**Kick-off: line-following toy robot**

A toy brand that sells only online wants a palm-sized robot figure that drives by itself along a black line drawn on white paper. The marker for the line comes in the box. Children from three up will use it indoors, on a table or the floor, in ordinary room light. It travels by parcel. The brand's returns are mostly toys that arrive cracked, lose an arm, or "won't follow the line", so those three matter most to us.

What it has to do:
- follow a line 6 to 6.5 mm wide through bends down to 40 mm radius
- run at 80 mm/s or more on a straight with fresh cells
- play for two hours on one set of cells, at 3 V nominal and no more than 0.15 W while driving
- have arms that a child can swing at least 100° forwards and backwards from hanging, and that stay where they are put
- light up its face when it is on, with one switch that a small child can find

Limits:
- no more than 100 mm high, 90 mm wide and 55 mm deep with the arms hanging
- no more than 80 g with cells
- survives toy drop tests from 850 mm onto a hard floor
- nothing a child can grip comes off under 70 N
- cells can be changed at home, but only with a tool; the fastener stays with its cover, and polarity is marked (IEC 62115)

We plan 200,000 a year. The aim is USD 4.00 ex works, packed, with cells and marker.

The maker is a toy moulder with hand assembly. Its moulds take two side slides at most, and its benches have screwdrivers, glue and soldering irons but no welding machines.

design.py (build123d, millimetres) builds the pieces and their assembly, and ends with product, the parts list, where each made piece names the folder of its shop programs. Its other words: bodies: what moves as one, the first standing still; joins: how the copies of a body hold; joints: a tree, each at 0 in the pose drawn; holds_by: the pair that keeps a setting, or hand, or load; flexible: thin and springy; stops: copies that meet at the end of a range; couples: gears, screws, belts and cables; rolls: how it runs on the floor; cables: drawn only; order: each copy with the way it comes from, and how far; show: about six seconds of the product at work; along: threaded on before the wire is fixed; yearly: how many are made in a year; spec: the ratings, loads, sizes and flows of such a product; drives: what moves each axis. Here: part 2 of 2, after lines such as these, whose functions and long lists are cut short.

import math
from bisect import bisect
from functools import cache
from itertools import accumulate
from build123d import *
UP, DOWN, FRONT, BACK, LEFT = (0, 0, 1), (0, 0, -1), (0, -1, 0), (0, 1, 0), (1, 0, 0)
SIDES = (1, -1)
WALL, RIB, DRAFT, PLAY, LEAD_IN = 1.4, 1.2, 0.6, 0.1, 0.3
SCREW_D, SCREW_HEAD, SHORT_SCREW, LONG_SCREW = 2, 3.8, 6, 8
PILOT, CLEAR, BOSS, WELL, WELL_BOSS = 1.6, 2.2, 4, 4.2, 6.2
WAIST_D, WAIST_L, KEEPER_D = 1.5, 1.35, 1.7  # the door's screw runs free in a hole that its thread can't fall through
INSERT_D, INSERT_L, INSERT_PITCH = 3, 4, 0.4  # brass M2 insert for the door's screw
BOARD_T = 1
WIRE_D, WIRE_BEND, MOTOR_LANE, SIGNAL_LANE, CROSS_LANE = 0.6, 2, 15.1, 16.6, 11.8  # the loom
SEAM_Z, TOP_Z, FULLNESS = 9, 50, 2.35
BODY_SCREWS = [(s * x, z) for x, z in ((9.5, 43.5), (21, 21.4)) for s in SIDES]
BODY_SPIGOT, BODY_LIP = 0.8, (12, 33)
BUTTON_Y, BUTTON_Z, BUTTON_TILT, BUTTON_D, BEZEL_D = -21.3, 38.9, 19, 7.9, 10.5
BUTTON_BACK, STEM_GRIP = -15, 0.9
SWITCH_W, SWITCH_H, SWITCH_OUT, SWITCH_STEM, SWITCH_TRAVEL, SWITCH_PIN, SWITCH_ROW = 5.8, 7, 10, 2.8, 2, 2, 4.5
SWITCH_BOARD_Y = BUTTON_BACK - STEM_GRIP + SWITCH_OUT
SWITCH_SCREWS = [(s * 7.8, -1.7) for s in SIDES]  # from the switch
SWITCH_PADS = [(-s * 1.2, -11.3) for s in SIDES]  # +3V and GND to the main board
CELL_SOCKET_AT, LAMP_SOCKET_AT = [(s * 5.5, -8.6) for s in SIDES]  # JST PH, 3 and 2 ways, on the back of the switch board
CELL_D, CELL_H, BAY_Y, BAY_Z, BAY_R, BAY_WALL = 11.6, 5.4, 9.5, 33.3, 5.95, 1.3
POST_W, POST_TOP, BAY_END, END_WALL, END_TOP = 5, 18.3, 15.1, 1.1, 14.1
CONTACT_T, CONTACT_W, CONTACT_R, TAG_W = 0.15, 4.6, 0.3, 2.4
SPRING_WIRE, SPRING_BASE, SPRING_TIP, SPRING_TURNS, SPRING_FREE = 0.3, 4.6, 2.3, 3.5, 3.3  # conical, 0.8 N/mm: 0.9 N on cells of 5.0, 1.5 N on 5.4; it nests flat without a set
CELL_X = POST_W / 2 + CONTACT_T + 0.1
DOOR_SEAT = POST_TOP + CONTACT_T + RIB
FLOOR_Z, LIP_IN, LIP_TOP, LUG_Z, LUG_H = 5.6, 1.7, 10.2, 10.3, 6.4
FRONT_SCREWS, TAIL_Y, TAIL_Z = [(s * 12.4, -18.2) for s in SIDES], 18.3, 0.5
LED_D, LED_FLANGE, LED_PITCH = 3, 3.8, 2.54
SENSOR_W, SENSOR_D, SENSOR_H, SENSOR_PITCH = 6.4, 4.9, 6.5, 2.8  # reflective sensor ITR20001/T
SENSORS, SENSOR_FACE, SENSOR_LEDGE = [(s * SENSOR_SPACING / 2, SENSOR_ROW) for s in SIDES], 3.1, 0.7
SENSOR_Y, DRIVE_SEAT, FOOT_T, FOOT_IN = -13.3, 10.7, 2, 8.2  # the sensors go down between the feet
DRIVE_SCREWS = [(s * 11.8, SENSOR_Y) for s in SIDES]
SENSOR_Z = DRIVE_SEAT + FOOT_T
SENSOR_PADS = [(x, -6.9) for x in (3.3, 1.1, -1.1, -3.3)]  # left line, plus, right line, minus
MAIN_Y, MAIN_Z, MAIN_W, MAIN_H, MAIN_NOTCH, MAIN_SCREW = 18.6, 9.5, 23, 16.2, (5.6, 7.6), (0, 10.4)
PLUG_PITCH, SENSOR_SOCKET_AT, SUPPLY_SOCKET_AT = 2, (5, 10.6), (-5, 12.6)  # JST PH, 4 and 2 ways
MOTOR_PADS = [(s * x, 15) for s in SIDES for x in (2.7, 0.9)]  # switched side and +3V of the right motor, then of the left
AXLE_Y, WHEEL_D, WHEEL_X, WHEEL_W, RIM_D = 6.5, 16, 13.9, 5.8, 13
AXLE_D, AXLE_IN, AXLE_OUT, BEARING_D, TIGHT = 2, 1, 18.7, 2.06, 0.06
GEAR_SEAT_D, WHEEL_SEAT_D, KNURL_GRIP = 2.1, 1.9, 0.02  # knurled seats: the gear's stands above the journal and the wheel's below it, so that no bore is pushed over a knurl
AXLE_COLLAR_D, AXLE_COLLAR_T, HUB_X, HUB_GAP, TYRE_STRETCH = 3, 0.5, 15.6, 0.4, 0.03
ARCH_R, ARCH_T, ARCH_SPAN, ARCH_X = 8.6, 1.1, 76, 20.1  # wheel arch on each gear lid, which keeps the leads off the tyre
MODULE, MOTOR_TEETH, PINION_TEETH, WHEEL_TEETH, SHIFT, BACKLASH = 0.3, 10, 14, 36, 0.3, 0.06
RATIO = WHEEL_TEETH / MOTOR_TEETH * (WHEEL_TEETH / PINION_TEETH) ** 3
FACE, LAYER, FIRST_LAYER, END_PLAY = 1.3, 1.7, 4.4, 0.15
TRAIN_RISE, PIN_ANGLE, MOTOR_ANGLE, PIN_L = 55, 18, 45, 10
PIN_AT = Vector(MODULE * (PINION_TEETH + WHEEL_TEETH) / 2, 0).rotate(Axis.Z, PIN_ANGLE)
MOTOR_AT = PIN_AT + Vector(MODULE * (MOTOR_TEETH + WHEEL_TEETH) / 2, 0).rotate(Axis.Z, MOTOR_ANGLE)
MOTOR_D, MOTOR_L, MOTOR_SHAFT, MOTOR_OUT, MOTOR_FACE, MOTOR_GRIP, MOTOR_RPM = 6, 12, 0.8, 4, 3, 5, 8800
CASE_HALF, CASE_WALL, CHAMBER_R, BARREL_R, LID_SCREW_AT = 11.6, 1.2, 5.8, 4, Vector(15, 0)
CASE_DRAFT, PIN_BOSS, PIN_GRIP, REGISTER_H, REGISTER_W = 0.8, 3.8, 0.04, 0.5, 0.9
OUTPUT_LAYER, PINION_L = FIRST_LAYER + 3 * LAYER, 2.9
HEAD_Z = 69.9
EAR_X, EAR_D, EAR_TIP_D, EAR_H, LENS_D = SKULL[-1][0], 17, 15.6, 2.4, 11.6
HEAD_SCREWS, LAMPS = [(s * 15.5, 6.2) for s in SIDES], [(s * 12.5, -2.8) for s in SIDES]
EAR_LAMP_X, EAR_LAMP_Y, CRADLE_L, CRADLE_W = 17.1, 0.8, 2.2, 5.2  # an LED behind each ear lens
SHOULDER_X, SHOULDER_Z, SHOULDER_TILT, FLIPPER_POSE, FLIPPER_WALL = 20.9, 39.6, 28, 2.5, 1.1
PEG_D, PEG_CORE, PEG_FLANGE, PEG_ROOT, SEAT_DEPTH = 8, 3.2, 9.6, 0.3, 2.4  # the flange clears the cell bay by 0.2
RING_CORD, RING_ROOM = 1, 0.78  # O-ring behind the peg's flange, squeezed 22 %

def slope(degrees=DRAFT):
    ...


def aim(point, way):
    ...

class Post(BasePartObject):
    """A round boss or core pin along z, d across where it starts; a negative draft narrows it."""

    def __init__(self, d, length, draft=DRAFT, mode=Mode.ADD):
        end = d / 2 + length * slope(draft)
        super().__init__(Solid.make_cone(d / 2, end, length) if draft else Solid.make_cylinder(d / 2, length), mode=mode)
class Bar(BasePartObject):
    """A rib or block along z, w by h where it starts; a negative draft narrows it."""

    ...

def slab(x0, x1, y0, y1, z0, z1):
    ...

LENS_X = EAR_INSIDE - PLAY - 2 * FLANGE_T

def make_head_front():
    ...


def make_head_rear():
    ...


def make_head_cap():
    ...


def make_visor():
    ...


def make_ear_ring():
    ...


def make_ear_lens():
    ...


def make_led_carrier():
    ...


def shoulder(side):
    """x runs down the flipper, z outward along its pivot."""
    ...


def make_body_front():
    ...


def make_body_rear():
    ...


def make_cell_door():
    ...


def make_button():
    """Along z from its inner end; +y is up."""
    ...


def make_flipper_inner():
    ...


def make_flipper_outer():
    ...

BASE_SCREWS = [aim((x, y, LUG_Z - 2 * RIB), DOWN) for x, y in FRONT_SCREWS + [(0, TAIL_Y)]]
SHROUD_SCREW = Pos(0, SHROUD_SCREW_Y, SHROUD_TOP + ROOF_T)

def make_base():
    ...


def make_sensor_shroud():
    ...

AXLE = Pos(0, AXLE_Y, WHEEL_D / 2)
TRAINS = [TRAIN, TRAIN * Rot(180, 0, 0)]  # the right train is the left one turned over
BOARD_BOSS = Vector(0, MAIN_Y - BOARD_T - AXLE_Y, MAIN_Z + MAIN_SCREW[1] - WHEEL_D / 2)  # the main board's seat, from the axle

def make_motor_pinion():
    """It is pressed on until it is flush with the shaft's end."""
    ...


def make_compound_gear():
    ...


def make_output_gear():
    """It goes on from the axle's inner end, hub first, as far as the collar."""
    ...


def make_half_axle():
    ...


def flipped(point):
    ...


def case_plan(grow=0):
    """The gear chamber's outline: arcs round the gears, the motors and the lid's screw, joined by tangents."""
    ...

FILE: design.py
def make_gear_case():
    """About the axle, upright. Each side holds one train, and the barrel of the other side's motor."""
    seat, tail = DRIVE_SEAT - WHEEL_D / 2, LUG_Z - RIB - WHEEL_D / 2
    with BuildPart() as chamber:
        extrude(Plane.XY.offset(RIB / 2) * case_plan(), amount=CASE_HALF, taper=-CASE_DRAFT)
        for at, top, d in ((Vector(), FIRST_LAYER + LAYER - END_PLAY, 3.5), (Vector(), FIRST_LAYER - 0.4, BOSS), (PIN_AT, FIRST_LAYER - END_PLAY, PIN_BOSS), (LID_SCREW_AT, CASE_HALF + 1, BOSS), (MOTOR_AT, MOTOR_FACE + 0.9, 2 * BARREL_R), (flipped(MOTOR_AT), CASE_HALF + 1, 2 * BARREL_R)):
            with Locations(aim(at + Vector(0, 0, top), DOWN)):
                Post(d, top, mode=Mode.SUBTRACT)
    with BuildPart() as case:
        for train in TRAINS:
            add(train * Solid.extrude_taper(case_plan(CASE_WALL), (0, 0, CASE_HALF), CASE_DRAFT))
        for x, y in DRIVE_SCREWS:  # feet on the front screws
            with BuildSketch(Plane.XY.offset(seat)) as foot:
                half, s = BOSS / 2 + 0.4, math.copysign(1, x)
                corners = [(FOOT_IN, -half), (abs(x) + half, -half), (abs(x) + half, half), (CASE_HALF - PLAY, half), (CASE_HALF - PLAY, half + 3), (FOOT_IN, half + 3)]
                Polygon(*[(s * across, y - AXLE_Y + back) for across, back in corners[:: int(s)]], align=None)
                fillet(foot.vertices().filter_by_position(Axis.Y, y - AXLE_Y - half - 1, y - AXLE_Y + half + 1), 0.3)
            extrude(amount=FOOT_T)
        with BuildSketch(Plane.YZ):  # gusset that takes a push on the robot to the rear lug, and carries the main board's boss
            lug = TAIL_Y - AXLE_Y - BOSS / 2 - 0.4
            Polygon((CHAMBER_R - 1, tail), (lug, tail), (lug, BOARD_BOSS.Z), (CHAMBER_R - 2.5, BOARD_BOSS.Z), align=None)
        extrude(amount=RIB * 2 / 3, both=True)
        with Locations(aim(BOARD_BOSS, FRONT)):
            Post(BOSS, 8, 0)
            Post(PILOT, SHORT_SCREW, -DRAFT, Mode.SUBTRACT)
        add(slab(-2.3, 2.3, CHAMBER_R, TAIL_Y - AXLE_Y + 2.2, tail, tail + RIB))  # foot on the rear screw
        with Locations(*[(x, y - AXLE_Y, tail - 1) for x, y in DRIVE_SCREWS + [(0, TAIL_Y)]]):
            Post(CLEAR, 5, 0, Mode.SUBTRACT)
        add([train * chamber.part for train in TRAINS], mode=Mode.SUBTRACT)
        with Locations(*TRAINS):
            with Locations((0, 0, AXLE_IN - END_PLAY)):  # the axle bottoms here while its wheel is pressed on
                Post(BEARING_D, 7, 0, Mode.SUBTRACT)
            with Locations(PIN_AT + Vector(0, 0, AXLE_IN + 1)):
                Post(AXLE_D - PIN_GRIP, 4, 0, Mode.SUBTRACT)
            with Locations(aim(LID_SCREW_AT + Vector(0, 0, CASE_HALF), DOWN)):
                Post(PILOT, CASE_HALF - RIB / 2, -DRAFT, Mode.SUBTRACT)
            with Locations(aim(MOTOR_AT + Vector(0, 0, MOTOR_FACE), DOWN)):
                Post(MOTOR_D - TIGHT, MOTOR_GRIP, 0, Mode.SUBTRACT)
                with Locations((0, 0, MOTOR_GRIP)):
                    Post(MOTOR_D + PLAY / 2, CASE_HALF + 1, mode=Mode.SUBTRACT)
                Cylinder(2.1, 3, mode=Mode.SUBTRACT)
    return case.part


def sector(r):
    """What a wheel arch spans, out to r."""
    ends = [Vector(r, 0).rotate(Axis.Z, s * ARCH_SPAN) for s in SIDES]
    return Face(Wire([Edge.make_three_point_arc(ends[1], (r, 0), ends[0]), *Wire.make_polygon([ends[0], (0, 0), ends[1]], close=False).edges()]))


def make_gear_lid():
    """Along z from the face that lies on the case."""
    mouth = (CASE_HALF - RIB / 2) * slope(CASE_DRAFT) - 0.02
    with BuildPart() as register:  # it fits the chamber's mouth, and so puts the lid's bearings in line with the case's
        extrude(case_plan(mouth), amount=REGISTER_H, dir=DOWN)
        chamfer(register.faces().sort_by(Axis.Z)[0].edges(), 0.15)
        extrude(case_plan(mouth - REGISTER_W), amount=REGISTER_H, dir=DOWN, mode=Mode.SUBTRACT)
        for at, d in ((flipped(MOTOR_AT), 2 * BARREL_R), (LID_SCREW_AT, BOSS)):
            with Locations(aim(at, DOWN)):
                Post(d + 1, REGISTER_H, 0, Mode.SUBTRACT)
    with BuildPart() as lid:
        with BuildSketch():
            add(case_plan(CASE_WALL - CASE_HALF * slope(CASE_DRAFT)))
            add(sector(ARCH_R + ARCH_T))
        extrude(amount=RIB, dir=UP)
        with BuildSketch(Plane.XY.offset(RIB)):
            add(sector(ARCH_R + ARCH_T))
            Circle(ARCH_R, mode=Mode.SUBTRACT)
        extrude(amount=ARCH_X - CASE_HALF - RIB, dir=UP, taper=DRAFT)
        add(register.part)
        with Locations(aim(flipped(MOTOR_AT), DOWN)):
            Post(MOTOR_D, CASE_HALF + MOTOR_FACE - MOTOR_L - PLAY, -1)  # spigot behind the other side's motor
            Cylinder(2, 8, mode=Mode.SUBTRACT)
        with Locations(aim(PIN_AT, DOWN)):
            Post(PIN_BOSS, CASE_HALF - FIRST_LAYER - 4 * LAYER, 0)
        with Locations(PIN_AT):
            Post(PIN_BOSS, RIB + 0.5, 0)
            Cylinder(BEARING_D / 2, 1, mode=Mode.SUBTRACT)  # blind, so that the pin can't walk out
        Post(BOSS + 0.8, HUB_X - CASE_HALF - HUB_GAP, -4)  # the bearing reaches into the wheel
        Post(BEARING_D, HUB_X - CASE_HALF, 0, Mode.SUBTRACT)
        Post(AXLE_COLLAR_D + 4 * PLAY, AXLE_COLLAR_T, 0, Mode.SUBTRACT)  # the collar keeps the wheel from being pulled out
        with Locations(LID_SCREW_AT):
            Post(CLEAR, RIB, 0, Mode.SUBTRACT)
    return lid.part


def make_wheel():
    """The hub is blind: it is pressed on until the axle bottoms."""
    middle, r, bore, mouth, floor = WHEEL_W / 2, RIM_D / 2, (WHEEL_SEAT_D - KNURL_GRIP) / 2, HUB_X - WHEEL_X, AXLE_OUT - WHEEL_X
    with BuildPart() as wheel:
        with BuildSketch(Plane.XZ):
            rim = [(2.15, RIB / 2), (r - 1.15, RIB / 2), (r - 1.05, middle), (r - 0.05, middle), (r, 0.7), (r + 0.4, 0.4)]
            hub = [(2.1, WHEEL_W), (0, WHEEL_W), (0, floor), (bore, floor), (bore, mouth + LEAD_IN), (bore + 0.2, mouth), (2.1, mouth)]
            Polygon(*hub, *[(x, middle - z) for x, z in rim], *[(x, middle + z) for x, z in rim[::-1]], align=None)
        revolve(axis=Axis.Z)
    return wheel.part


def make_tyre():  # the bore as moulded, the tread as fitted
    middle, r = WHEEL_W / 2, RIM_D / 2 * (1 - TYRE_STRETCH)
    with BuildPart() as tyre:
        with BuildSketch(Plane.XZ) as cut:
            Polygon((r, 0), (WHEEL_D / 2, 0), (WHEEL_D / 2, WHEEL_W), (r, WHEEL_W), (r, middle + 0.75), (r + 0.45, middle + 0.4), (r + 0.45, middle - 0.4), (r, middle - 0.75), align=None)
            fillet(cut.vertices().group_by(Axis.X)[-1], 0.6)
        revolve(axis=Axis.Z)
    return tyre.part


# ---------------------------------------------------------------- contacts and boards

# Flats between the bends, and each bend's angle
SPRING_LEGS, SPRING_BENDS, SPRING_TAG = [15.5, END_WALL - 2 * CONTACT_R - PLAY, 7.6], [90, 90 - DRAFT], 4
BRIDGE_LEGS, BRIDGE_BENDS, BRIDGE_TAG = [20, POST_W - 2 * CONTACT_R, 13], [90 - DRAFT, 90 - DRAFT], 7
CLIP_PRESET = 2  # degrees bent further than they sit
JOGGLE_BEND, SPRING_TIP_L, BRIDGE_TIP_L = 80, 2.9, 3.4  # a joggle this far from each tag's end snaps over the bay's front edge, so that the contacts stay when the cells come out
JOGGLE_RUN = (2 * CONTACT_R + CONTACT_T) * math.sin(math.radians(JOGGLE_BEND)) + CONTACT_T * math.cos(math.radians(JOGGLE_BEND))
JOGGLE_RISE = (2 * CONTACT_R + CONTACT_T) * (1 - math.cos(math.radians(JOGGLE_BEND))) + CONTACT_T * math.sin(math.radians(JOGGLE_BEND))
EYE, BRIDGE_HOLE = (1, 1.1), INSERT_D + 0.4  # eye for the lead, diameter and place: each tag ends in free air, with its eye 2.5 from the bay's wall
SPRING_FACE = BAY_END - (END_TOP - BAY_Y) * slope() - CONTACT_T + PLAY / 2
SPRING_FITTED = SPRING_FACE - CELL_X - 2 * CELL_H


def bent_strip(legs, bends):
    """The section of a strip in x and z: its first leg lies along +x on z = 0, and a positive bend folds up."""
    at, heading, under, over = Vector(), 0, [], []
    for leg, bend in zip(legs, bends + [0]):
        along, across = Vector(1, 0).rotate(Axis.Z, heading), Vector(0, 1).rotate(Axis.Z, heading)
        end = at + along * leg
        under.append(Edge.make_line(at, end))
        over.append(Edge.make_line(at + across * CONTACT_T, end + across * CONTACT_T))
        if bend:
            centre = end + across * (CONTACT_R + CONTACT_T if bend > 0 else -CONTACT_R)
            for edges, start in ((under, end), (over, end + across * CONTACT_T)):
                edges.append(Edge.make_three_point_arc(*(centre + (start - centre).rotate(Axis.Z, bend * k / 2) for k in range(3))))
            at, heading = centre + (end - centre).rotate(Axis.Z, bend), heading + bend
    return Plane.XZ * Face(Wire([*under, *over, Edge.make_line((0, 0), (0, CONTACT_T)), Edge.make_line(end, end + across * CONTACT_T)]))


def joggled(legs, bends, tip):
    """The flats and bends of a strip with a joggle in its first leg."""
    return [tip, CONTACT_T, legs[0] - tip - JOGGLE_RUN, *legs[1:]], [-JOGGLE_BEND, JOGGLE_BEND, *bends]


def tagged_strip(legs, bends, tag, tip):
    """A contact whose first leg begins with a narrow, joggled tag for its lead."""
    with BuildPart() as contact:
        extrude(Pos(0, 0, JOGGLE_RISE) * bent_strip(*joggled(legs, bends, tip)), amount=CONTACT_W / 2, both=True)
        for s in SIDES:
            add(slab(0, tag, s * TAG_W / 2, s * CONTACT_W, -0.5, JOGGLE_RISE + 0.5), mode=Mode.SUBTRACT)
        with Locations((EYE[1], 0, JOGGLE_RISE - 0.1)):
            Post(EYE[0], 0.4, 0, Mode.SUBTRACT)
    return contact.part


def make_spring_contact():
    """A clip on the bay's end wall, which carries the cell spring."""
    return tagged_strip(SPRING_LEGS, SPRING_BENDS, SPRING_TAG, SPRING_TIP_L)


def make_bridge_contact():
    with BuildPart() as contact:
        add(tagged_strip(BRIDGE_LEGS, BRIDGE_BENDS, BRIDGE_TAG, BRIDGE_TIP_L))
        with Locations(aim((BRIDGE_LEGS[0], 0, CONTACT_T + POST_W / 2), LEFT)):
            Post(BRIDGE_HOLE, 1, 0, Mode.SUBTRACT)
    return contact.part


def socket_pins(at, ways):
    """The holes of a socket, counted upward."""
    return [(at[0], at[1] + (k - (ways - 1) / 2) * PLUG_PITCH) for k in range(ways)]


LEAD_HOLE, SOCKET_HOLE = 0.9, 0.75
SENSOR_OUTLINE = [(-14.8, 2.4), (-14.8, -2.4), (-9.6, -2.4), (-9.6, -8.2), (9.6, -8.2), (9.6, -2.4), (14.8, -2.4), (14.8, 2.4)]
SENSOR_LEGS = [(a * SENSOR_PITCH / 2, b * LED_PITCH / 2) for a in SIDES for b in SIDES]  # anode, cathode, collector, emitter
SENSOR_HOLES = [(x + dx, y + dy - SENSOR_Y) for x, y in SENSORS for dx, dy in SENSOR_LEGS] + SENSOR_PADS
SENSOR_SCREWS = [(x, y - SENSOR_Y) for x, y in DRIVE_SCREWS]
MAIN_OUTLINE = [(s * x, y) for s in SIDES for x, y in [(MAIN_NOTCH[0] / 2, MAIN_NOTCH[1]), (MAIN_NOTCH[0] / 2, 0), (MAIN_W / 2, 0), (MAIN_W / 2, MAIN_H)][::s]]
SENSOR_PINS, SUPPLY_PINS = socket_pins(SENSOR_SOCKET_AT, 4), socket_pins(SUPPLY_SOCKET_AT, 2)
SWITCH_OUTLINE = [(-12, -13), (12, -13), (12, 0.6), (5, 3.8), (-5, 3.8), (-12, 0.6)]
SWITCH_HOLES = [(k * SWITCH_PIN, s * SWITCH_ROW / 2) for s in SIDES for k in (-1, 0, 1)] + SWITCH_PADS
CELL_PINS, LAMP_PINS = socket_pins(CELL_SOCKET_AT, 3), socket_pins(LAMP_SOCKET_AT, 2)
BOARD_CORNER = 0.8


def bare_board(outline, *drills):
    with BuildPart() as board:
        with BuildSketch() as plan:
            add(Face(Wire.make_polygon(outline)))
            fillet(plan.vertices(), BOARD_CORNER)
            for d, places in drills:
                with Locations(*places):
                    Circle(d / 2, mode=Mode.SUBTRACT)
        extrude(amount=BOARD_T, dir=UP)
    return board.part


def make_sensor_board():
    return bare_board(SENSOR_OUTLINE, (LEAD_HOLE, SENSOR_HOLES), (CLEAR, SENSOR_SCREWS))


def make_main_board():
    return bare_board(MAIN_OUTLINE, (SOCKET_HOLE, SENSOR_PINS + SUPPLY_PINS), (LEAD_HOLE, MOTOR_PADS), (CLEAR, [MAIN_SCREW]))


def make_switch_board():
    return bare_board(SWITCH_OUTLINE, (LEAD_HOLE, SWITCH_HOLES), (SOCKET_HOLE, CELL_PINS + LAMP_PINS), (CLEAR, SWITCH_SCREWS))


# ---------------------------------------------------------------- bought parts


def make_screw(length=SHORT_SCREW, tip=(0.2, 1.6)):
    """tip: radius and length of its point."""
    with BuildPart() as screw:
        with BuildSketch(Plane.XZ) as cut:
            Polygon((0, -length), (tip[0], -length), (SCREW_D / 2, tip[1] - length), (SCREW_D / 2, 0), (SCREW_HEAD / 2, 0), (SCREW_HEAD / 2, 1.6), (0, 1.6), align=None)
            fillet(cut.vertices().group_by(Axis.Y)[-1].sort_by(Axis.X)[-1], 0.7)
        revolve(axis=Axis.Z)
        with Locations((0, 0, 0.7)):
            with PolarLocations(0, 2, angular_range=180):
                Bar(2, 0.5, 1, 0, Mode.SUBTRACT)
    return screw.part


def make_long_screw():
    return make_screw(LONG_SCREW)


def make_door_screw():
    with BuildPart() as screw:
        add(make_screw(tip=(WAIST_D / 2, LEAD_IN)))
        with Locations((0, 0, -WAIST_L)):
            Post(SCREW_D + 1, WAIST_L, 0, Mode.SUBTRACT)
            Post(WAIST_D, WAIST_L, 0)
    return screw.part


def make_door_insert():
    with BuildPart() as insert:
        with Locations((0, 0, -INSERT_L)):
            Post(INSERT_D, INSERT_L, 0)
            Post(SCREW_D, INSERT_L, 0, Mode.SUBTRACT)
    return insert.part


def make_cell_spring():
    """As fitted, standing on its wide end."""
    wide, narrow, rise = (SPRING_BASE - SPRING_WIRE) / 2, (SPRING_TIP - SPRING_WIRE) / 2, SPRING_FITTED - SPRING_WIRE
    steps = round(12 * SPRING_TURNS)
    coil = []
    for k in range(steps + 1):
        turns = SPRING_TURNS * k / steps
        climb = min(max((turns - 0.5) / (SPRING_TURNS - 1), 0), 1)  # half a turn lies flat at each end
        coil.append(Vector(wide + (narrow - wide) * k / steps, 0, SPRING_WIRE / 2 + rise * climb).rotate(Axis.Z, 360 * turns))
    with BuildPart() as spring:
        with BuildLine():
            path = Spline(*coil)
        with BuildSketch(Plane(path @ 0, z_dir=path % 0)):
            Circle(SPRING_WIRE / 2)
        sweep(path=path)
    return spring.part


def make_gear_pin():
    with BuildPart() as pin:
        Post(AXLE_D, PIN_L, 0)
        chamfer(pin.edges().filter_by(GeomType.CIRCLE), 0.2)
    return pin.part


def make_friction_ring():
    with BuildPart() as ring:
        Torus((PEG_D + RING_CORD) / 2, RING_CORD / 2)
    return ring.part


def make_motor_can():
    with BuildPart() as can:
        with Locations((0, 0, -MOTOR_L)):
            Post(MOTOR_D, MOTOR_L, 0)
            Post(MOTOR_D - 1, 0.4, 0, Mode.SUBTRACT)
        fillet(can.edges().group_by(Axis.Z)[-1], 0.4)
        Post(2.2, 0.5, 0)
        with Locations((0, 0, 2 - MOTOR_L)):
            Post(MOTOR_SHAFT + 0.06, MOTOR_L, 0, Mode.SUBTRACT)
    return can.part


def make_motor_shaft():
    with BuildPart() as shaft:
        with Locations((0, 0, 3 - MOTOR_L)):
            Post(MOTOR_SHAFT, MOTOR_OUT + MOTOR_L - 3, 0)
        chamfer(shaft.edges().group_by(Axis.Z)[-1], 0.1)
    return shaft.part


def make_cell():
    """LR44: the plus can on z = 0, the minus cap on top."""
    with BuildPart() as cell:
        Post(CELL_D, CELL_H - 0.4, 0)
        fillet(cell.edges().filter_by(GeomType.CIRCLE), 0.4)
        Post(9, CELL_H, 0)
    return cell.part


def make_led(lead=4):
    with BuildPart() as led:
        Post(LED_D, 5.2, 0)
        fillet(led.edges().sort_by(Axis.Z)[-1], 1.4)
        Post(LED_FLANGE, 1, 0)
        with Locations(*[(s * LED_PITCH / 2, 0, -lead) for s in SIDES]):
            Bar(0.5, 0.5, lead, 0)
    return led.part


def make_line_sensor():
    """ITR20001/T: its face on z = 0, looking down."""
    with BuildPart() as sensor:
        Bar(SENSOR_W, SENSOR_D, SENSOR_H, 0)
        with GridLocations(SENSOR_PITCH, 0, 2, 1):
            Post(2.2, 0.6, 0, Mode.SUBTRACT)
        with Locations(*[(x, y, SENSOR_H) for x, y in SENSOR_LEGS]):
            Bar(0.5, 0.5, SENSOR_Z + BOARD_T + 0.8 - SENSOR_FACE - SENSOR_H, 0)
    return sensor.part


def make_switch_body():
    with BuildPart() as body:
        Bar(SWITCH_W, SWITCH_W, SWITCH_H, 0)
        chamfer(body.faces().sort_by(Axis.Z)[-1].edges(), 0.3)
        with Locations((0, 0, SWITCH_H - 1.75 - SWITCH_TRAVEL)):
            Bar(SWITCH_STEM + 0.2, SWITCH_STEM + 0.2, 5, 0, Mode.SUBTRACT)
            Bar(SWITCH_STEM + 1.2, SWITCH_STEM + 1.2, SWITCH_TRAVEL + 1, 0, Mode.SUBTRACT)
        with Locations((0, 0, -3.5)):
            with GridLocations(SWITCH_PIN, SWITCH_ROW, 3, 2):
                Bar(0.6, 0.3, 3.5, 0)
    return body.part


def make_switch_stem():
    with BuildPart() as stem:
        with Locations((0, 0, SWITCH_H - 1.75)):
            Bar(SWITCH_STEM + 1, SWITCH_STEM + 1, 1, 0)
            Bar(SWITCH_STEM, SWITCH_STEM, SWITCH_OUT - SWITCH_H + 1.75, 0)
        chamfer(stem.faces().sort_by(Axis.Z)[-1].edges(), 0.2)
    return stem.part


def make_socket(ways=4):
    """JST S4B-PH-K and its like: pins on x = 0, mouth toward +x."""
    half = (ways - 1) * PLUG_PITCH / 2
    with BuildPart() as socket:
        add(slab(-1.35, 6.25, -half - 1.95, half + 1.95, 0, 4.8))
        add(slab(1.2, 7, -half - 1.4, half + 1.4, 0.6, 4.2), mode=Mode.SUBTRACT)
        add(slab(2, 7, 0.5 - half, half - 0.5, 4, 5), mode=Mode.SUBTRACT)  # keyway
        with Locations((0, 0, -3.4)):
            with GridLocations(0, PLUG_PITCH, 1, ways):
                Bar(0.5, 0.5, 3.4, 0)
    return socket.part


def make_plug(ways=4):
    """JST PHR-4 and its like, as it sits in its socket."""
    half = (ways - 1) * PLUG_PITCH / 2
    with BuildPart() as plug:
        add(slab(1.2, 8, -half - 1.42, half + 1.42, 0.6, 4.2))
        add(slab(6.4, 8, -half - 1.9, half + 1.9, 0.6, 4.2))
        add(slab(2.4, 8, 0.6 - half, half - 0.6, 4.2, 4.8))  # key
    return plug.part


def make_power_socket():
    return make_socket(2)


def make_power_plug():
    return make_plug(2)


def make_cell_socket():
    return make_socket(3)


def make_cell_plug():
    return make_plug(3)


# ---------------------------------------------------------------- places

HEAD = Pos(0, 0, HEAD_Z)
SWITCH = Pos(0, SWITCH_BOARD_Y, BUTTON_Z) * Rot(90, 0, 0)
MAIN = Pos(0, MAIN_Y, MAIN_Z) * Rot(90, 0, 0)
SENSOR_SOCKET, SUPPLY_SOCKET = [MAIN * Pos(*at, BOARD_T) * Rot(0, 0, 90 - 90 * s) for s, at in zip(SIDES, (SENSOR_SOCKET_AT, SUPPLY_SOCKET_AT))]
CELL_SOCKET, LAMP_SOCKET = [SWITCH * Pos(*at, -BOARD_T) * Rot(180, 0, 90 - 90 * s) for s, at in zip(SIDES, (CELL_SOCKET_AT, LAMP_SOCKET_AT))]
EAR_LAMPS = [HEAD * Location(Plane((s * EAR_LAMP_X, EAR_LAMP_Y, 0), x_dir=BACK, z_dir=(s, 0, 0))) for s in SIDES]
FLIPPERS = [shoulder(s) * Rot(0, 0, s * FLIPPER_POSE) for s in SIDES]
DRIVES = [AXLE * train for train in TRAINS]
SPRINGS = [Location(Plane((s * (BAY_END + END_WALL + CONTACT_T - PLAY / 2), END_TOP - SPRING_LEGS[0] - PLAY, BAY_Z), x_dir=BACK, z_dir=(-s, 0, 0))) for s in SIDES]
BRIDGE = Location(Plane((0, POST_TOP - CONTACT_R, BAY_Z), x_dir=BACK, z_dir=LEFT)) * Pos(0, 0, -POST_W / 2) * Rot(0, -DRAFT, 0) * Pos(-BRIDGE_LEGS[0], 0, -CONTACT_T)


def meshed(turn, count, other, toward):
    """The turn of a gear of "other" teeth that lies in that direction from one of "count" teeth."""
    return toward + 180 + 180 / other + (toward - turn) * count / other


THIRD_TURN = meshed(0, WHEEL_TEETH, PINION_TEETH, PIN_ANGLE)
SECOND_TURN = meshed(THIRD_TURN, WHEEL_TEETH, PINION_TEETH, PIN_ANGLE + 180)
FIRST_TURN = meshed(SECOND_TURN, WHEEL_TEETH, PINION_TEETH, PIN_ANGLE)
MOTOR_TURN = meshed(FIRST_TURN, WHEEL_TEETH, MOTOR_TEETH, MOTOR_ANGLE)
STAGES = [Pos(at) * Pos(0, 0, FIRST_LAYER + k * LAYER) * Rot(0, 0, turn) for k, (at, turn) in enumerate([(PIN_AT, FIRST_TURN), (Vector(), SECOND_TURN), (PIN_AT, THIRD_TURN)])]

if __name__ == "__main__":
    screw, long_screw, led, sensor, cell = make_screw(), make_long_screw(), make_led(), make_line_sensor(), make_cell()
    ring, lens, inner, outer = make_ear_ring(), make_ear_lens(), make_flipper_inner(), make_flipper_outer()
    can, shaft, pinion, compound, output = make_motor_can(), make_motor_shaft(), make_motor_pinion(), make_compound_gear(), make_output_gear()
    pin, axle, lid, wheel, tyre = make_gear_pin(), make_half_axle(), make_gear_lid(), make_wheel(), make_tyre()
    contact, spring, socket, plug, friction_ring = make_spring_contact(), make_cell_spring(), make_power_socket(), make_power_plug(), make_friction_ring()
    assembly = Compound(children=[
        Location() * make_base(),  # Base-1
        Location() * make_sensor_shroud(),  # Sensor shroud-1
        SHROUD_SCREW * screw,  # Shroud screw-1
        AXLE * make_gear_case(),  # Gear case-1
        *[drive * Pos(0, 0, CASE_HALF) * lid for drive in DRIVES],  # Gear lid
        *[drive * Pos(MOTOR_AT) * Pos(0, 0, MOTOR_FACE) * can for drive in DRIVES],  # Motor can
        *[drive * Pos(MOTOR_AT) * Pos(0, 0, MOTOR_FACE) * shaft for drive in DRIVES],  # Motor shaft
        *[drive * Pos(MOTOR_AT) * Pos(0, 0, MOTOR_FACE + MOTOR_OUT - PINION_L) * Rot(0, 0, MOTOR_TURN) * pinion for drive in DRIVES],  # Motor pinion
        *[drive * stage * compound for drive in DRIVES for stage in STAGES],  # Compound gear
        *[drive * Pos(0, 0, OUTPUT_LAYER) * output for drive in DRIVES],  # Output gear
        *[drive * Pos(PIN_AT) * Pos(0, 0, AXLE_IN + 1) * pin for drive in DRIVES],  # Gear pin
        *[drive * Pos(0, 0, AXLE_IN) * axle for drive in DRIVES],  # Half axle
        *[drive * Pos(0, 0, WHEEL_X) * wheel for drive in DRIVES],  # Wheel
        *[drive * Pos(0, 0, WHEEL_X) * tyre for drive in DRIVES],  # Tyre
        *[drive * Pos(LID_SCREW_AT) * Pos(0, 0, CASE_HALF + RIB) * screw for drive in DRIVES],  # Lid screw
        Pos(0, SENSOR_Y, SENSOR_Z) * make_sensor_board(),  # Sensor board-1
        *[Pos(x, y, SENSOR_FACE) * sensor for x, y in SENSORS],  # Line sensor
        *[Pos(x, y, SENSOR_Z + BOARD_T) * long_screw for x, y in DRIVE_SCREWS],  # Drive screw
        MAIN * make_main_board(),  # Main board-1
        MAIN * aim((*MAIN_SCREW, 0), DOWN) * screw,  # Board screw-1
        SENSOR_SOCKET * make_socket(),  # Socket-1
        SENSOR_SOCKET * make_plug(),  # Plug-1
        *[place * socket for place in (SUPPLY_SOCKET, LAMP_SOCKET)],  # Power socket
        *[place * plug for place in (SUPPLY_SOCKET, LAMP_SOCKET)],  # Power plug

        CELL_SOCKET * make_cell_socket(),  # Cell socket-1
        CELL_SOCKET * make_cell_plug(),  # Cell plug-1
        Location() * make_body_front(),  # Body front-1
        Location() * make_body_rear(),  # Body rear-1
        *[aim((x, BODY_SPIGOT + RIB, z), BACK) * screw for x, z in BODY_SCREWS],  # Body screw
        *[place * long_screw for place in BASE_SCREWS],  # Base screw
        Pos(0, BUTTON_BACK, BUTTON_Z) * Rot(90, 0, 0) * make_button(),  # Button-1
        SWITCH * make_switch_body(),  # Power switch body-1
        SWITCH * make_switch_stem(),  # Power switch stem-1
        SWITCH * Pos(0, 0, -BOARD_T) * make_switch_board(),  # Switch board-1
        *[aim((x, SWITCH_BOARD_Y + BOARD_T, BUTTON_Z + z), BACK) * screw for x, z in SWITCH_SCREWS],  # Switch screw
        *[place * contact for place in SPRINGS],  # Spring contact
        *[aim((s * SPRING_FACE, BAY_Y - 0.1, BAY_Z), (-s, 0, 0)) * spring for s in SIDES],  # Cell spring
        aim((0, POST_TOP + CONTACT_T, BAY_Z), BACK) * make_door_insert(),  # Door insert-1
        BRIDGE * make_bridge_contact(),  # Bridge contact-1
        *[aim((s * (CELL_X + k * CELL_H), BAY_Y - 0.1, BAY_Z), (s, 0, 0)) * cell for s in SIDES for k in range(2)],  # Cell
        Location() * make_cell_door(),  # Cell door-1
        aim((0, DOOR_SEAT, BAY_Z), BACK) * make_door_screw(),  # Door screw-1
        *[place * inner for place in FLIPPERS],  # Flipper inner
        *[place * outer for place in FLIPPERS],  # Flipper outer
        *[place * Pos(0, 0, -SEAT_DEPTH - RING_ROOM / 2) * friction_ring for place in FLIPPERS],  # Friction ring
        HEAD * make_head_front(),  # Head front-1
        HEAD * make_head_rear(),  # Head rear-1
        HEAD * make_head_cap(),  # Head cap-1
        HEAD * make_visor(),  # Visor-1
        *[HEAD * aim((s * EAR_X, 0, 0), (s, 0, 0)) * ring for s in SIDES],  # Ear ring
        *[HEAD * aim((s * LENS_X, 0, 0), (s, 0, 0)) * lens for s in SIDES],  # Ear lens
        HEAD * make_led_carrier(),  # LED carrier-1
        *[HEAD * Pos(x, 1 - RIB, z) * Rot(90, 0, 90) * led for x, z in LAMPS],  # Head LED
        *[place * led for place in EAR_LAMPS],  # Ear LED
        *[HEAD * aim((x, RIB, z), BACK) * long_screw for x, z in HEAD_SCREWS],  # Head screw
    ])


def point(place, *at):
    return [round(v, 3) for v in (place * Pos(*at)).position]


def heading(place, *way):
    return [round(v, 5) for v in (place * Pos(*way)).position - place.position]


def moulded(name, material="ABS", finish="white plastic", **more):
    return {name: {"folder": name.lower().replace(" ", "_"), "material": material, "finish": finish, **more}}


def connector(socket, plug, ways):
    return {name: {"bought": f"JST {kind}, {ways} ways, {PLUG_PITCH} mm, 2 A", "material": "pa66", "finish": "white plastic", "grams": round(grams * (ways + 1), 2)}
            for name, kind, grams in ((socket, f"S{ways}B-PH-K socket", 0.05), (plug, f"PHR-{ways} plug", 0.04))}


def copies(name, count):
    return [f"{name}-{k + 1}" for k in range(count)]


def put(what, way, travel, **more):
    return {"put": [what] if isinstance(what, str) else what, "from": list(way), "travel": travel, **more}


def swung(x, y, side):
    """A contact goes on aslant, its tag toward that side, until the joggle drops over the bay's edge."""
    return {"at": [x, y, BAY_Z], "axis": [0, 0, side], "angle": 2}


def wire(colour, *corners):
    """A 32 AWG lead that runs from corner to corner, rounded at each."""
    corners = [Vector(*corner) for corner in corners]
    ways = [(b - a).normalized() for a, b in zip(corners, corners[1:])]
    stations = [(corners[0], ways[0])]
    for corner, before, after in zip(corners[1:], ways, ways[1:]):
        reach = WIRE_BEND * slope(before.get_angle(after) / 2)
        stations += [(corner - before * reach, before), (corner + after * reach, after)]
    stations.append((corners[-1], ways[-1]))
    return {"d": WIRE_D, "finish": f"{colour} plastic", "through": [["chassis", [round(v, 2) for v in at], [round(v, 3) for v in way]] for at, way in stations]}


def from_plug(socket, ways, way, lane):
    """A lead's start in a way of a plug, counted upward, and its first corner."""
    x, y, z = point(socket, 8, 0, 2.4)
    z += socket_pins((0, 0), ways)[way][1]
    return (x, y, z), (math.copysign(lane, x), y, z)


def sensor_lead(colour, way, pad):
    """Over the left wheel arch, to the top of the sensor board."""
    start, (x, y, z) = from_plug(SENSOR_SOCKET, 4, way, SIGNAL_LANE)
    end, high = Vector(SENSOR_PADS[pad]) + Vector(0, SENSOR_Y, SENSOR_Z + BOARD_T), 19 + 1.3 * way
    return wire(colour, start, (x, y, z), (x, 9.5, high), (x, -9, high), (end.X + 3, end.Y + 3.5, high), (end.X, end.Y, high - 2), end)


def motor_lead(n, k):
    """From the back of a motor, through the other side's lid, to the main board. Lead 0 is switched, lead 1 goes to +3V."""
    back = Vector(*point(DRIVES[n - 1], MOTOR_AT.X, MOTOR_AT.Y, MOTOR_FACE - MOTOR_L + 0.4)) + Vector(0, 0.6 - 1.2 * k, 1.4 * k - 0.7)
    lane, pad = math.copysign(MOTOR_LANE, back.X), Vector(*point(MAIN, *MOTOR_PADS[2 * (2 - n) + k], BOARD_T))
    cross, high = CROSS_LANE - 0.8 * k, pad.Z + 0.8 * k - 0.4
    return wire(MOTOR_LEADS[n][k], back, (lane, back.Y, back.Z), (lane, cross, high), (pad.X, cross, pad.Z), pad)


def lamp_lead(colour, way):
    """From the switch board, up through the neck."""
    start, (x, y, z) = from_plug(LAMP_SOCKET, 2, way, 16.6 - 0.9 * way)
    end, near = LAMP_LEGS[1][way], 0.8 * way
    return wire(colour, start, (x, y, z), (x, y - 0.4, 36.4 - near), (near - 5, -1.6, 40.6 - near), (near - 4, 0, TOP_Z + 5), (end[0], end[1] + 6, end[2]), end)


def ear_links(n):
    """From the legs of a visor's LED to those of the ear's beside it."""
    cathode, anode = LAMP_LEGS[n - 1]
    front, rear = [point(EAR_LAMPS[n - 1], s * LED_PITCH / 2, 0, z) for s, z in ((-1, -1.2), (1, -3.6))]
    return [wire("black", cathode, (front[0], front[1] + 1.5, cathode[2]), front), wire("orange", anode, rear)]


def cell_lead(colour, way, *start):
    """From a contact to the cells' plug, by a loop in the chest that lets the back stand 25 mm off while it is plugged."""
    end, (x, y, z) = from_plug(CELL_SOCKET, 3, way, 18.2 + 0.9 * way)
    low = 24.6 + 0.8 * way
    return wire(colour, *start, (17.6 - 1.2 * way, 0.9, low), (15.6 - 1.2 * way, -13.5 + way, low), (x, y - 7, z), (x, y, z), end)


def supply_lead(colour, way):
    """From the front of the switch board, over the right wheel arch, to the main board's plug."""
    start, (x, y, z) = from_plug(SUPPLY_SOCKET, 2, way, SIGNAL_LANE)
    end, front = point(SWITCH, *SWITCH_PADS[1 - way], 0), way - 12
    return wire(colour, start, (x, y, z), (x, front, z), (end[0], front, end[2]), end)


RIGHT = (-1, 0, 0)
HANDS = [(1, "left", LEFT), (2, "right", RIGHT)]
GEARS = ["first gear", "second gear", "third gear"]
STEP = WHEEL_TEETH / PINION_TEETH
FLIPPER_RANGE = (-129, 124)  # posed by hand, until the tip meets the head
MOTOR = f"coreless motor 6 x 12, shaft 0.8, 3 V, {MOTOR_RPM} rpm, 0.1 W, clockwise on its shaft with red on plus"
# The motors face opposite ways. Seen on the shaft, forward is clockwise for the right one and anticlockwise for the left, whose leads are therefore crossed.
MOTOR_LEADS = {1: ("red", "blue"), 2: ("blue", "red")}  # on the switched pad, on +3V
POWER_SWITCH = "PCB latching push switch 5.8 x 5.8, self-locking"
SHORT, LONG = [{"bought": f"TAPPING {SCREW_D}x{length}"} for length in (SHORT_SCREW, LONG_SCREW)]
GLOW = "#e8142c plastic"

LAMP_LEGS = [[point(HEAD, x, 4.6 - RIB, z + s * LED_PITCH / 2) for s in (-1, 1)] for x, z in LAMPS]  # cathode, anode
LEFT_EYE, RIGHT_EYE, PLUS_EYE = [Vector(*point(place, EYE[1], 0, JOGGLE_RISE + CONTACT_T / 2)) for place in (*SPRINGS, BRIDGE)]

# Rail +3V: four LR44 (two in series, twice), 3 V open, 2.5 V running when fresh, 1.8 V at the end (1.0 V a cell); 0.05 A when fresh, 0.04 A mean, 0.12 A stalled.
#   Bridge contact, red lead, J2.1 of the switch board, resettable fuse F1 (0.2 A), chest switch, red lead, J2.1 of the main board.
#   Two hours take 40 of each cell's 120 mAh. Comparators (from 1.6 V) and MOSFETs (threshold 1.0 V at most) work to the end.
# Rail GND: J2.2 of the main board, black lead, one Schottky diode (0.15 V) and one black lead to each spring contact, so that no cell is charged or acts reversed.
# The chest switch is the stop: it cuts all loads.
# Pushed along by hand, the motors feed the rail: Zener diode D3 of the main board (5.1 V) keeps it under the comparator's 6.5 V, switched on or off.
# Right motor, 18 mA running and 60 stalled: Q1 (DMG2302U) and D1 of the main board, pads J3, red on +3V and blue on the drain.
# Left motor: Q2 and D2, pads J4, crossed: blue on +3V and red on the drain. Both wheels then roll forward.
# Line sensors, 3 mA each: from J1.4 and J1.3 of the main board, red and black leads
# Right comparator: white lead to J1.1 and the gate of Q1. Left comparator: yellow lead to J1.2 and the gate of Q2.
# Two LEDs behind the visor and two behind the ears, 8 mA together: R1 and J3 of the switch board, orange and black leads through the neck.
cables = [
    cell_lead("black", 0, LEFT_EYE, LEFT_EYE + Vector(2.6, 0.6, -1.5)),
    cell_lead("black", 1, RIGHT_EYE, RIGHT_EYE + Vector(-2.6, 0.6, -1), (-18.6, 0.9, 27.4), (10, 0.9, 27.4)),
    cell_lead("red", 2, PLUS_EYE, PLUS_EYE + Vector(3.5, 0, 0), (3, 1, 29.4), (11, 1, 28.8)),
    supply_lead("black", 0),
    supply_lead("red", 1),
    *[motor_lead(n, k) for n in (1, 2) for k in (0, 1)],
    *[sensor_lead(colour, way, pad) for way, (colour, pad) in enumerate([("white", 2), ("yellow", 0), ("black", 3), ("red", 1)])],
    lamp_lead("black", 0),
    lamp_lead("orange", 1),
    *[wire(colour, a, b) for colour, a, b in zip(("black", "orange"), *LAMP_LEGS)],
    *ear_links(1),
    *ear_links(2),
]


def drive_steps(n, out):
    """One side of the gear case. Its motor comes in from the other side."""
    first = 3 * n - 2
    return [
        put(f"Gear pin-{n}", out, 14),
        *[put(f"Compound gear-{first + k}", out, 14) for k in range(3)],
        {"group": f"axle {n}", "steps": [{"put": [f"Half axle-{n}"]}, put(f"Output gear-{n}", [-v for v in out], 14)]},
        put(f"@axle {n}", out, 14),
        put(f"Gear lid-{n}", out, 12),
        put(f"Lid screw-{n}", out, 10),
        {"group": f"wheel {n}", "steps": [{"put": [f"Wheel-{n}"]}, put(f"Tyre-{n}", out, 8)]},
        put(f"@wheel {n}", out, 8),
    ]


product = {
    "name": "Line-following toy robot",
    "yearly": 200000,
    "pieces": {
        **moulded("Base"), **moulded("Body front"), **moulded("Body rear"), **moulded("Cell door"), **moulded("Button"),
        **moulded("Head front"), **moulded("Head rear"), **moulded("Flipper inner"), **moulded("Flipper outer"),
        **moulded("Head cap", finish="black plastic"), **moulded("Ear ring", finish="black plastic"),
        **moulded("LED carrier", finish="black plastic"), **moulded("Sensor shroud", finish="black plastic"),
        **moulded("Visor", "PC", GLOW), **moulded("Ear lens", "PC", GLOW),
        **moulded("Gear case", "acetal (POM)", "black plastic"), **moulded("Gear lid", "acetal (POM)", "black plastic"),
        **moulded("Motor pinion", "acetal (POM)"), **moulded("Compound gear", "acetal (POM)"), **moulded("Output gear", "acetal (POM)"),
        **moulded("Wheel", finish="black plastic"), **moulded("Tyre", "rubber NR", "black rubber"),
        "Half axle": {"folder": "half_axle", "material": "stainless steel 304", "finish": "steel"},
        "Spring contact": {"folder": "spring_contact", "material": "phosphor bronze", "finish": "nickel", "flexible": True},
        "Bridge contact": {"folder": "bridge_contact", "material": "phosphor bronze", "finish": "nickel", "flexible": True},
        "Sensor board": {"folder": "sensor_board", "material": "FR4", "finish": "green plastic"},
        "Main board": {"folder": "main_board", "material": "FR4", "finish": "#c9a45c plastic"},
        "Switch board": {"folder": "switch_board", "material": "FR4", "finish": "green plastic"},
        "Motor can": {"bought": MOTOR, "material": "steel, nickel plated", "finish": "nickel", "grams": 1.33},
        "Motor shaft": {"bought": MOTOR, "material": "stainless steel", "finish": "steel", "grams": 0.07},
        "Gear pin": {"bought": f"ISO2338 {AXLE_D}x{PIN_L}"},
        "Friction ring": {"bought": f"ORING {PEG_D}x{RING_CORD}"},
        "Cell": {"bought": "LR44 alkaline button cell 1.5 V 0.12 Ah", "material": "steel, nickel plated", "finish": "nickel", "grams": 1.95},
        "Cell spring": {"bought": f"conical battery spring {SPRING_BASE} x {SPRING_TIP}, wire {SPRING_WIRE}, free length {SPRING_FREE}", "material": "spring steel, nickel plated", "finish": "nickel", "grams": 0.02, "flexible": True},
        "Head LED": {"bought": "LED 3", "finish": GLOW},
        "Ear LED": {"bought": "LED 3", "finish": GLOW},
        "Line sensor": {"bought": "reflective infrared sensor ITR20001/T, 940 nm, 20 mA", "material": "epoxy", "finish": "black plastic", "grams": 0.3},
        "Power switch body": {"bought": POWER_SWITCH, "material": "pa66", "finish": "black plastic", "grams": 0.4},
        "Power switch stem": {"bought": POWER_SWITCH, "material": "pom", "finish": "white plastic", "grams": 0.05},
        **connector("Socket", "Plug", 4), **connector("Power socket", "Power plug", 2), **connector("Cell socket", "Cell plug", 3),
        "Shroud screw": SHORT, "Lid screw": SHORT, "Board screw": SHORT, "Body screw": SHORT, "Switch screw": SHORT, "Drive screw": LONG, "Base screw": LONG, "Head screw": LONG,
        "Door insert": {"bought": f"INSERT M{SCREW_D}x{INSERT_L}"},
        "Door screw": {"bought": f"captive screw M{SCREW_D} x {SHORT_SCREW}, pan head, waisted, 8.8", "material": "steel, zinc plated", "finish": "zinc steel", "grams": 0.23,
                       "threads": [{"male": True, "d": SCREW_D, "pitch": INSERT_PITCH, "from": [0, 0, -WAIST_L], "to": [0, 0, -SHORT_SCREW]}]},
    },
    "bodies": {
        "chassis": ["Base-1"],
        **{f"{hand} wheel": [f"{name}-{n}" for name in ("Wheel", "Tyre", "Half axle", "Output gear")] for n, hand, _ in HANDS},
        **{f"{hand} {gear}": [f"Compound gear-{3 * n - 2 + k}"] for n, hand, _ in HANDS for k, gear in enumerate(GEARS)},
        **{f"{hand} rotor": [f"Motor shaft-{n}", f"Motor pinion-{n}"] for n, hand, _ in HANDS},
        **{f"{hand} flipper": [f"Flipper inner-{n}", f"Flipper outer-{n}", f"Friction ring-{n}"] for n, hand, _ in HANDS},
        "button": ["Button-1", "Power switch stem-1"],
    },
    "joins": [
        *[[f"{a}-{n}", f"{b}-{n}", how] for n in (1, 2) for a, b, how in (
            ("Motor pinion", "Motor shaft", "press"), ("Output gear", "Half axle", "press"), ("Wheel", "Half axle", "press"), ("Tyre", "Wheel", "press"),
            ("Ear lens", "Ear ring", "glue"), ("Flipper outer", "Flipper inner", "glue"), ("Power plug", "Power socket", "press"), ("Cell spring", "Spring contact", "solder"))],
        *[[f"{a}-{n}", f"{b}-1", how] for n in (1, 2) for a, b, how in (
            ("Motor can", "Gear case", "press"), ("Gear pin", "Gear case", "press"), ("Head LED", "LED carrier", "glue"), ("Ear LED", "LED carrier", "glue"),
            ("Line sensor", "Sensor board", "solder"), ("Spring contact", "Body rear", "snap"))],
        *[[part, "Main board-1", "solder"] for part in ("Socket-1", "Power socket-1")],
        *[[part, "Switch board-1", "solder"] for part in ("Power switch body-1", "Power socket-2", "Cell socket-1")],
        ["Plug-1", "Socket-1", "press"], ["Cell plug-1", "Cell socket-1", "press"],
        ["Button-1", "Power switch stem-1", "press"], ["Door insert-1", "Body rear-1", "press"], ["Bridge contact-1", "Body rear-1", "snap"],
    ],
    "joints": [
        *[{"name": f"{hand} {what}", "type": "hinge", "on": "chassis", "moves": f"{hand} {what}", "at": point(DRIVES[n - 1], at.X, at.Y, z), "axis": list(LEFT)}
          for n, hand, _ in HANDS for what, at, z in (("wheel", Vector(), CASE_HALF), ("third gear", PIN_AT, FIRST_LAYER + 3 * LAYER), ("second gear", Vector(), FIRST_LAYER + 2 * LAYER), ("first gear", PIN_AT, FIRST_LAYER + LAYER), ("rotor", MOTOR_AT, MOTOR_FACE))],
        *[{"name": f"{hand} shoulder", "type": "hinge", "on": "chassis", "moves": f"{hand} flipper", "at": point(FLIPPERS[n - 1], 0, 0, -1), "axis": heading(FLIPPERS[n - 1], 0, 0, out[0]),
           "range": list(FLIPPER_RANGE), "holds_by": [f"Friction ring-{n}", "Body front-1"]} for n, hand, out in HANDS],
        {"name": "button", "type": "slide", "on": "chassis", "moves": "button", "at": point(SWITCH, 0, 0, SWITCH_H), "axis": list(BACK), "range": [0, SWITCH_TRAVEL], "holds_by": ["Power switch stem-1", "Power switch body-1"]},
    ],
    "stops": [
        *[{"joint": "button", "at": at, "between": ["Power switch stem-1", "Power switch body-1"]} for at in (0, SWITCH_TRAVEL)],
        *[{"joint": f"{hand} shoulder", "at": at, "between": [f"Flipper inner-{n}", head]} for n, hand, _ in HANDS for at, head in zip(FLIPPER_RANGE, ("Head front-1", "Head rear-1"))],
    ],
    "couples": [couple for n, hand, _ in HANDS for couple in (
        {"follows": f"{hand} third gear", "drive": f"{hand} wheel", "ratio": -STEP, "between": [f"Compound gear-{3 * n}", f"Output gear-{n}"]},
        {"follows": f"{hand} second gear", "drive": f"{hand} third gear", "ratio": -STEP, "between": [f"Compound gear-{3 * n - 1}", f"Compound gear-{3 * n}"]},
        {"follows": f"{hand} first gear", "drive": f"{hand} second gear", "ratio": -STEP, "between": [f"Compound gear-{3 * n - 2}", f"Compound gear-{3 * n - 1}"]},
        {"follows": f"{hand} rotor", "drive": f"{hand} first gear", "ratio": -WHEEL_TEETH / MOTOR_TEETH, "between": [f"Motor pinion-{n}", f"Compound gear-{3 * n - 2}"]})],
    # On the cells' sagging voltage a motor runs at 80 % of its speed, and gives 0.04 mN m at 30 mA and 0.08 stalled; four meshes pass 65 % of the torque.
    "drives": [{"joint": f"{hand} wheel", "by": [f"Motor can-{n}", f"Motor shaft-{n}"], "rated": 0.0015, "peak": 0.003, "speed": round(0.8 * 6 * MOTOR_RPM / RATIO), "brake": False} for n, hand, _ in HANDS],
    "rolls": {"along": list(FRONT), "wheels": [[f"{hand} wheel", f"Tyre-{n}"] for n, hand, _ in HANDS]},
    "cables": cables,
    # Leads are soldered on the bench, within chassis, chest, head and back; these four meet by plugs only. The leads are in no step
    "order": [
        {"put": ["Base-1"]},
        put("Sensor shroud-1", DOWN, 8),
        put("Shroud screw-1", UP, 10),
        {"group": "drive", "steps": [
            {"put": ["Gear case-1"]},
            *[step for n, _, out in HANDS for step in (
                {"group": f"motor {n}", "steps": [{"put": [f"Motor can-{n}", f"Motor shaft-{n}"]}, put(f"Motor pinion-{n}", out, 5)]},
                put(f"@motor {n}", [-v for v in out], 22))],
            *[step for n, _, out in HANDS for step in drive_steps(n, out)]]},
        put("@drive", UP, 20),
        {"group": "sensors", "steps": [{"put": ["Sensor board-1"]}, put(copies("Line sensor", 2), DOWN, 5)]},
        put("@sensors", UP, 30),
        put(copies("Drive screw", 2), UP, 10),
        {"group": "controller", "steps": [{"put": ["Main board-1"]}, put(["Socket-1", "Power socket-1"], FRONT, 5)]},
        put("@controller", UP, 20),
        put("Board screw-1", BACK, 10),
        put("Plug-1", LEFT, 8),
        {"group": "chest", "steps": [
            {"put": ["Body front-1"]},
            put("Button-1", BACK, 20),
            {"group": "switch", "steps": [{"put": ["Switch board-1"]}, put(["Power switch body-1", "Power switch stem-1"], FRONT, 5), put(["Cell socket-1", "Power socket-2"], BACK, 5)]},
            put("@switch", BACK, 20),
            put(copies("Switch screw", 2), BACK, 10)]},
        put("@chest", FRONT, 30),
        put(["Base screw-1", "Base screw-2"], DOWN, 14),
        put("Power plug-1", RIGHT, 8),
        {"group": "head", "steps": [
            {"put": ["Head front-1"]},
            put("Visor-1", BACK, 22),
            {"group": "lamp", "steps": [{"put": ["LED carrier-1"]}, put(copies("Head LED", 2), BACK, 8), put(copies("Ear LED", 2), BACK, 8)]},
            put("@lamp", BACK, 20),
            *[step for n, _, out in HANDS for step in (
                {"group": f"ear {n}", "steps": [{"put": [f"Ear ring-{n}"]}, put(f"Ear lens-{n}", [-v for v in out], 6)]}, put(f"@ear {n}", BACK, 12))],
            put("Head cap-1", BACK, 25),
            put("Head rear-1", BACK, 25),
            put(copies("Head screw", 2), BACK, 25)]},
        put("@head", BACK, 25),
        put("Power plug-2", RIGHT, 6),
        put("Cell plug-1", LEFT, 6),
        *[step for n, _, _ in HANDS for step in (
            {"group": f"flipper {n}", "steps": [
                {"put": [f"Flipper inner-{n}"]}, put(f"Flipper outer-{n}", heading(FLIPPERS[n - 1], 0, 0, 1), 8), put(f"Friction ring-{n}", heading(FLIPPERS[n - 1], 0, 0, -1), 4)]},
            put(f"@flipper {n}", BACK, 15))],
        {"group": "back", "steps": [
            {"put": ["Body rear-1"]},
            put("Door insert-1", BACK, 10),
            put("Bridge contact-1", BACK, 27, turn=swung(0, POST_TOP, -1)),
            *[step for n, _, out in HANDS for step in (
                {"group": f"contact {n}", "steps": [{"put": [f"Spring contact-{n}"]}, put(f"Cell spring-{n}", [-v for v in out], 3)]}, put(f"@contact {n}", BACK, 27, turn=swung(out[0] * (BAY_END + END_WALL / 2), END_TOP, out[0])))]]},
        put("@back", BACK, 30),
        put(copies("Body screw", 4), BACK, 25),
        put("Base screw-3", DOWN, 14),
        *[put(cell, BACK, 20) for cell in copies("Cell", 4)],
        {"group": "door", "steps": [{"put": ["Cell door-1"]}, put("Door screw-1", BACK, 10)]},  # its thread forms its way through the door once
        put("@door", BACK, 15),
    ],
    "show": [
        {"move": {"left shoulder": -90, "right shoulder": -90}, "seconds": 1},
        {"move": {"button": SWITCH_TRAVEL}, "seconds": 0.4},
        {"light": True, "move": {"button": 1.3}, "seconds": 0.4},
        {"move": {"roll": 240}, "seconds": 3, "steady": True},
        {"move": {"left shoulder": 0, "right shoulder": 0}, "seconds": 1},
    ],
    "spec": {"size": [81, 49, 90], "grams": 60, "volts": 3, "watts": 0.15, "run_hours": 2, "use": "toy", "drop_mm": 850},
}
